**Hand-over note: short flexible vacuum hose, KF40 both ends**

The customer builds leak-test rigs and load locks. Their roughing pumps shake the rig, and the pipe ports never quite line up. They want a short flexible vacuum hose with a quick-clamp flange at each end, 5,000 a year.

**Fit**
- ISO 2861 KF40: rim 55 mm across and 3 mm thick, back sloping at 15°, recess 41.2 mm across and 2.5 mm deep, neck at most 44.5 mm across.
- Their centring rings (lip 41 mm across, 2 mm long; web 3.9 mm thick), seals and 20 mm wide hand clamps stay in use.
- 180 ± 3 mm between seal faces, to replace rigid pieces.
- It is threaded through a 62 mm panel hole before clamping.
- Clear bore at least 35 mm; mass at most 250 g, as it is held in one hand while clamping.

**Duty**
- On fitting, it shortens by 18 mm, lengthens by 7 mm or bends through 60°. Each run needs only one of these.
- Then pump shake of ±0.3 mm in any direction, for years.
- Full vacuum, and 0.4 bar gauge when purged.
- Both ports are anchored. Each takes up to 350 N along the pipe.
- Air, nitrogen, argon and helium, indoors, with bakes at 120 °C.
- Helium leak rate below 1e-8 mbar l/s, and no trapped pockets that release gas slowly.

**Money:** factory cost at most €28, excluding rings and clamps.

**Our shop:** a mid-sized vacuum hardware firm with sheet work, milling, welding, tube forming, turning, a cleaning room and leak testing. Castings, mouldings, fasteners, stock metal and plating come from regular suppliers.

The designer's answer:

**What the vacuum and the ports demand**

1. **Gas load sets the wall material.** The hose must be leak-tight to helium and bake at 120 °C. A wire-reinforced plastic or rubber hose bends easily, but its wall outgases and lets helium through. I choose an all-metal hose in stainless steel 304. The gases are not corrosive, so a dearer grade would spend the cost target for nothing.

2. **End force sets the stiffness.** With folds 54 mm outside and 41 mm inside, the mean diameter is 47.5 mm and the pressure area 1,772 mm². Vacuum pulls the ends together with 0.1013 × 1,772 = 180 N. A purge at 0.4 bar pushes them apart with 71 N. The hose shortened by 18 mm also pushes outwards, so its axial rate may be at most (350 − 71) / 18 = 15.5 N/mm.

**The flexible length**

3. **Formed folds, not welded discs.** A bellows of welded discs is very supple. With 32 folds it would need 64 discs and 65 ring welds, counting the two at the flanges. One hydroformed tube needs two ring welds and one lengthwise seam. At €28 that settles it.

4. **No braid, liner or tie rods.** A braid would hold the hose against internal pressure, but 71 N is a small load and the ports are anchored. It would add mass and hinder fitting.

5. **Fold size.** The crests are 54 mm across, inside the 55 mm rim, so the flange remains the widest part in the panel hole. The roots are 41 mm inside, clear of the 40 mm bore in the cuffs. The ratio of 54 / 41 = 1.32 is moderate for forming in one ply.

6. **32 folds at 4.7 mm pitch.** Two 14 mm flanges leave 152 mm, and the folds fill 150.4 mm of it. At a rated shortening of 20 mm, each fold closes by 0.63 mm. Twenty folds in the same length would each have to take 1.0 mm.
   - Crests and roots are round, 1.175 mm in radius at mid-wall, which leaves 2.15 mm between neighbouring folds.
   - The rated bend is 72° at 120 mm radius. On its inside the crests close by 4.7 × 27 / 120 = 1.06 mm, so about 1.1 mm stays open.

7. **A single 0.2 mm wall.**
   - *Stiffness:* taking the 64 fold walls as built-in strips 6.3 mm deep, the rate is π × 47.5 × 193,000 × 0.2³ / (64 × 6.3³) = 14.4 N/mm. The round crests and roots add give, so I expect nearer 9 N/mm, to be measured. Stiffness rises with the cube of thickness: 0.25 mm gives 28 N/mm on the same sum and fails.
   - *Pressure:* one atmosphere bends the wall to 0.1013 × 6.3² / (2 × 0.2²) = 50 MPa. A crest thinned to 0.16 mm would see 79 MPa, against a yield of about 205 MPa.
   - *Thinner:* 0.15 mm would also hold vacuum on this sum, but it dents more easily and leaves less metal to weld.

**Joining a 0.2 mm wall to a solid flange**

8. **The weld sits at the mouth, not at the folds.** A weld at the back of the neck would be easy to reach. It would sit beside the first root, where the wall flexes, and leave the crevice between cuff and neck open to the vacuum. I run a plain cuff through the whole neck and weld its end at the floor of the recess. The weld is then 12 mm from the first root, the neck backs the cuff, and the seam behind the weld opens to air.

9. **Seat.** The flange bore is 40.4 mm, and the cuff enters 0.1 mm under size. A 30° step stops the flange in the right place. The cuff is then expanded to close the gap, and its end is flared by 0.25 mm in radius against a matching cone. The centring ring's lip ends 0.5 mm above the recess floor, so the bead must stay under 0.3 mm high.

**Flange and clamp room**

10. **Flange 14 mm long, neck 44.5 mm across.** The clamp reaches (20 − 3.9) / 2 = 8 mm behind the seal face. The first fold starts 15.9 mm behind it, so the clamp clears the folds by nearly 8 mm. The neck wall is 2.05 mm.

**How each piece is made at 5,000 hoses a year**

- **Flanges, 10,000 a year:** CNC turned from thick-walled tube. At net size a solid blank weighs about 263 g and a tube blank 121 g, for a 53 g part, so tube serves the cost target. Seal face and recess are cut in one chucking, so they run true to each other. Exposed edges are broken by 0.2 mm.
- **Bellows:** annealed strip is rolled and seam welded into tube, then hydroformed between plates that close as it bulges. This asks for equal ring folds with round crests and roots. The row is formed one pitch longer than the 32 folds need, and the part fold at each end is rolled out into a cuff. Rolling thins the cuff to about 0.15 mm.
- **Ring welds:** laser, without filler, on a rotating fixture with argon purge. Both pieces are the same steel.
- **Bought in:** thick-walled tube, strip, end caps and bags.

**Order of assembly**

1. Clean and inspect the bellows and two flanges.
2. Hold the bellows and push a flange onto each cuff, up to its step.
3. Expand each cuff and flare its end into the recess floor.
4. Purge, tack and weld round each flare through the flange mouth.
5. Remove heat tint, clean and dry.
6. Helium test every hose, cap and bag.

**Check against the brief**

| Target | Verdict |
|---|---|
| KF40 ends, customer's rings and clamps | Met: 55 mm rim, 3 mm thick, 15° back, 41.2 × 2.5 mm recess, 44.5 mm neck (the maximum, so its tolerance must run downwards only) |
| 180 ± 3 mm long | Drawn at 180 mm; ±3 mm allows a mean pitch error of 3 / 32 = 0.09 mm per fold, so free length is to be measured on trial hoses |
| 62 mm panel hole | Met: 55 mm at the widest |
| Bore of 35 mm | Met: 40 mm in the cuffs |
| 250 g | Met: about 225 g (flanges 2 × 53, bellows 120) |
| 18 mm shorter, 7 mm longer, 60° bend | Rated 20 mm, 8 mm and 72°, folds clear; strain to be tested |
| Shake of ±0.3 mm for years | To be tested; about 0.01 mm per fold |
| 350 N at the ports | To be tested; 330 N at worst with the 14.4 N/mm rate |
| Vacuum and 0.4 bar gauge | To be tested; rated 0.5 bar, sideways buckling estimated near 4 bar when straight |
| Leak rate, no trapped gas | To be tested; welds on the vacuum side |
| Gases and 120 °C bake | Met by the metal, rated to 150 °C; the customer's seals must suit |
| 5,000 a year | Processes suit it; capacity to be tested |
| €28 | Not costed; material, machine time, labour and scrap must be priced before release. Served by one formed ply, two ring welds, tube stock and 304 |

**Trade-offs I accept**

- Full stroke and full bend are for fitting, not cycling. I estimate 550 and 820 MPa, reckoned elastically, so the hose stays partly set. Used together, the shares of the two ratings may add up to one at most.
- There is no stop. With one end free, vacuum would draw the hose in by about 180 / 9 = 20 mm, its whole stroke. Both ports must stay anchored.
- Ring folds do not give in twist, so the ends are lined up before clamping.
- Rolling out the cuffs may wrinkle them and needs a trial.
- Only 0.15 mm separates the flare from the recess wall, so the welding fixture must run true.
- A dented hose is replaced, not repaired.

design.py (build123d, millimetres) builds the pieces and their assembly, and ends with product, the parts list, where each made piece names the folder of its shop programs. Its other words: bodies: what moves as one, the first standing still; joins: how the copies of a body hold; joints: a tree, each at 0 in the pose drawn; holds_by: the pair that keeps a setting, or hand, or load; springs: their two ends; order: each copy with the way it comes from, and how far; show: about six seconds of the product at work; stands: false if it is held, hung or bolted down; mounted: what a wall, door or bench holds; set: formed after fitting; flexes: a piece that bends as the hinge; part_of: the larger machine; yearly: how many are made in a year; spec: the ratings, loads, sizes and flows of such a product; turn: leaves its place by turning.

FILE: design.py
"""KF40 flexible vacuum hose: a hydroformed bellows whose cuffs are welded into two turned flanges, all stainless 304."""
from math import degrees, pi, radians, tan

from build123d import *


LENGTH = 180  # seal face to seal face
MATERIAL = "stainless steel 304"

# Seal face, centring ring recess and clamp taper to ISO 2861, KF40
RIM_D = 55
RIM_T = 3
TAPER = 15
RECESS_D = 41.2
RECESS_DEPTH = 2.5
NECK_D = 44.5
TAPER_END = RIM_T + (RIM_D - NECK_D) / 2 * tan(radians(TAPER))

# Neck
FLANGE_L = 14
NECK_R = 1
RECESS_R = 0.1
EDGE = 0.2

# Bellows
FOLD_D = 54
ROOT_D = 41
FOLDS = 32
PITCH = 4.7
PLY = 0.2
FOLD_R = PITCH / 4  # crest and root, at the middle of the ply
FLANK = (FOLD_D - ROOT_D) / 2 - PLY - 2 * FOLD_R
FOLDED_L = FOLDS * PITCH
MIDDLE = (FOLDED_L + PITCH) / 2

# Each cuff slips through its flange 0.1 under size, as far as its step. There it is expanded until no gap is left,
# and its end is flared into the floor of the recess, where it is welded
BORE = 40
CUFF_D = BORE + 2 * PLY  # drawn at the full ply, which rolling thins by up to 0.05 inside the neck
STEP = (ROOT_D - BORE) / 2
FLARE = 0.25
CONE = 30  # of step and flare, from the axis
CONE_R = 1
STEP_L, FLARE_L = STEP / tan(radians(CONE)), FLARE / tan(radians(CONE))
SEAT = [(CUFF_D / 2 + STEP, FLANGE_L), (CUFF_D / 2, FLANGE_L - STEP_L),
        (CUFF_D / 2, RECESS_DEPTH + FLARE_L), (CUFF_D / 2 + FLARE, RECESS_DEPTH)]  # radius, depth from the seal face

# Rated movement, for fitting and not for cycling, and rated pressure
SHORTEN = 20  # 11% of the length
STRETCH = 8
BEND_RADIUS = 120  # static
BEND = round(degrees(FOLDED_L / BEND_RADIUS))
GAUGE_BAR = 0.5
ATMOSPHERE = 0.1013  # N/mm2
VACUUM_THRUST = round(ATMOSPHERE * pi * ((FOLD_D + ROOT_D) / 4) ** 2)


def on_axis(y):
    return (0, y, RIM_D / 2)


def corners(*places):
    """The corners of the open sketch at each (radius, height)."""
    return [vertices().sort_by_distance(place)[0] for place in places]


def make_flange():
    """A weld stub, with its seal face on z = 0."""
    with BuildPart() as flange:
        # Recess for the centring ring, rim, clamp taper, neck and the seat of the cuff
        with BuildSketch(Plane.XZ):
            Polygon((RECESS_D / 2, RECESS_DEPTH), (RECESS_D / 2, 0), (RIM_D / 2, 0), (RIM_D / 2, RIM_T),
                    (NECK_D / 2, TAPER_END), (NECK_D / 2, FLANGE_L), *SEAT, align=None)
            fillet(corners((NECK_D / 2, TAPER_END)), NECK_R)
            fillet(corners((RECESS_D / 2, RECESS_DEPTH)), RECESS_R)
            fillet(corners(*SEAT[1:3]), CONE_R)
            chamfer(corners((RECESS_D / 2, 0), (RIM_D / 2, 0), (RIM_D / 2, RIM_T), (NECK_D / 2, FLANGE_L)), EDGE)
        revolve(axis=Axis.Z)
    return flange.part


def make_bellows():
    """One ply, with its first crest one pitch above z = 0."""
    # One fold, from root to root
    with BuildSketch() as fold:
        with BuildLine():
            root = JernArc(((ROOT_D + PLY) / 2, -PITCH / 2), (0, 1), FOLD_R, -90)
            rise = PolarLine(root @ 1, FLANK, 0)
            crest = JernArc(rise @ 1, rise % 1, FOLD_R, 180)
            fall = PolarLine(crest @ 1, FLANK, 180)
            JernArc(fall @ 1, fall % 1, FOLD_R, -90)
        trace(line_width=PLY)

    # One cuff, from the last root through the flange's seat
    with BuildSketch() as cuff:
        with BuildLine():
            FilletPolyline((ROOT_D / 2 + PLY, FOLDED_L / 2), *[(r, LENGTH / 2 - z) for r, z in SEAT], radius=CONE_R)
            offset(amount=PLY, side=Side.LEFT)
        make_face()

    # The row of folds between two cuffs
    with BuildPart() as bellows:
        with BuildSketch(Plane.XZ.shift_origin((0, 0, MIDDLE))):
            add(cuff.sketch)
            mirror(about=Plane.XZ)
            with GridLocations(0, PITCH, 1, FOLDS):
                add(fold.sketch)
        revolve(axis=Axis.Z)
    return bellows.part


if __name__ == "__main__":
    flange, bellows = make_flange(), make_bellows()
    assembly = Compound(children=[
        Location(on_axis(-LENGTH / 2), (-90, 0, 0)) * flange,  # Flange-1
        Location(on_axis(-MIDDLE), (-90, 0, 0)) * bellows,  # Bellows-1
        Location(on_axis(LENGTH / 2), (90, 0, 0)) * flange,  # Flange-2
    ])

product = {
    "name": "KF40 stainless flexible bellows hose",
    "yearly": 5000,
    "pieces": {
        "Flange": {"folder": "flange", "material": MATERIAL, "finish": "stainless steel"},
        "Bellows": {"folder": "bellows", "material": MATERIAL, "finish": "stainless steel", "set": True},
    },
    # The bellows is listed with the fixed end, but deforms between both ends
    "bodies": {"fixed end": ["Flange-1", "Bellows-1"], "free end": ["Flange-2"]},
    # Laser edge welds without filler, on the vacuum side: the beam comes in through the recess and fuses the flare to
    # the flange that backs it. The bead stays under 0.3 high, clear of the centring ring's lip, which enters by 2
    "joins": [["Bellows-1", "Flange-1", "weld"], ["Bellows-1", "Flange-2", "weld"]],
    # There is no stop: the pipework moves the free end and holds it. The ranges are ratings, and the shares of
    # stroke and bend that are used together add up to one at most.
    # The hose bends in an arc, in any plane, and shifts sideways
    "joints": [{"name": "flex", "type": "turn-slide", "on": "fixed end", "moves": "free end",
                "at": on_axis(0), "axis": [0, 1, 0], "about": [0, 0, 1],
                "range": {"slide": [-SHORTEN, STRETCH], "turn": [-BEND, BEND]},
                "flexes": "Bellows-1", "holds_by": "load"}],
    # Unloaded as drawn. Small movements spring back, but a full stroke or bend stays partly set
    "springs": [{"copy": "Bellows-1", "from": ["fixed end", on_axis(-FOLDED_L / 2)],
                 "to": ["free end", on_axis(FOLDED_L / 2)]}],
    # The flanges are pushed onto the cuffs, which are then expanded, flared and welded
    "order": [
        {"put": ["Bellows-1"]},
        {"put": ["Flange-1"], "from": [0, -1, 0], "travel": 20},
        {"put": ["Flange-2"], "from": [0, 1, 0], "travel": 20},
    ],
    "show": [
        {"move": {"flex.slide": -SHORTEN}, "seconds": 1},
        {"move": {"flex.slide": STRETCH}, "seconds": 1},
        {"move": {"flex.slide": 0, "flex.turn": BEND / 2}, "seconds": 1.2},
        {"move": {"flex.turn": -BEND / 2}, "seconds": 1.8},
        {"move": {"flex.turn": 0}, "seconds": 1},
    ],
    "stands": False,
    # Both flanges are clamped to anchored ports, which carry the vacuum thrust; one is left free to move
    "mounted": ["Flange-1"],
    "part_of": "vacuum line",
    "spec": {
        "size": [RIM_D, LENGTH, RIM_D],
        "mates": [["Flange-1", "KF40 flange", on_axis(-LENGTH / 2), [0, -1, 0]],
                  ["Flange-2", "KF40 flange", on_axis(LENGTH / 2), [0, 1, 0]]],
        "vacuum": ["Flange-1", "Bellows-1", "Flange-2"],
        "wetted": ["Flange-1", "Bellows-1", "Flange-2"],
        "meets": ["air", "N2", "Ar", "He"],
        "mbar": 1e-8,
        "bar": GAUGE_BAR,
        "bake_c": 150,
        "range_c": [-20, 150],
        "grams": 225,
        "loads": [{"in": "Bellows-1", "bar": GAUGE_BAR},
                  {"on": "Flange-2", "newtons": VACUUM_THRUST, "way": [0, -1, 0], "at": on_axis(LENGTH / 2)}],
        "flows": [{"of": "air", "bar": GAUGE_BAR, "bore": 39,
                   "in": on_axis(FLANGE_L - LENGTH / 2), "out": on_axis(LENGTH / 2 - FLANGE_L)}],
    },
}
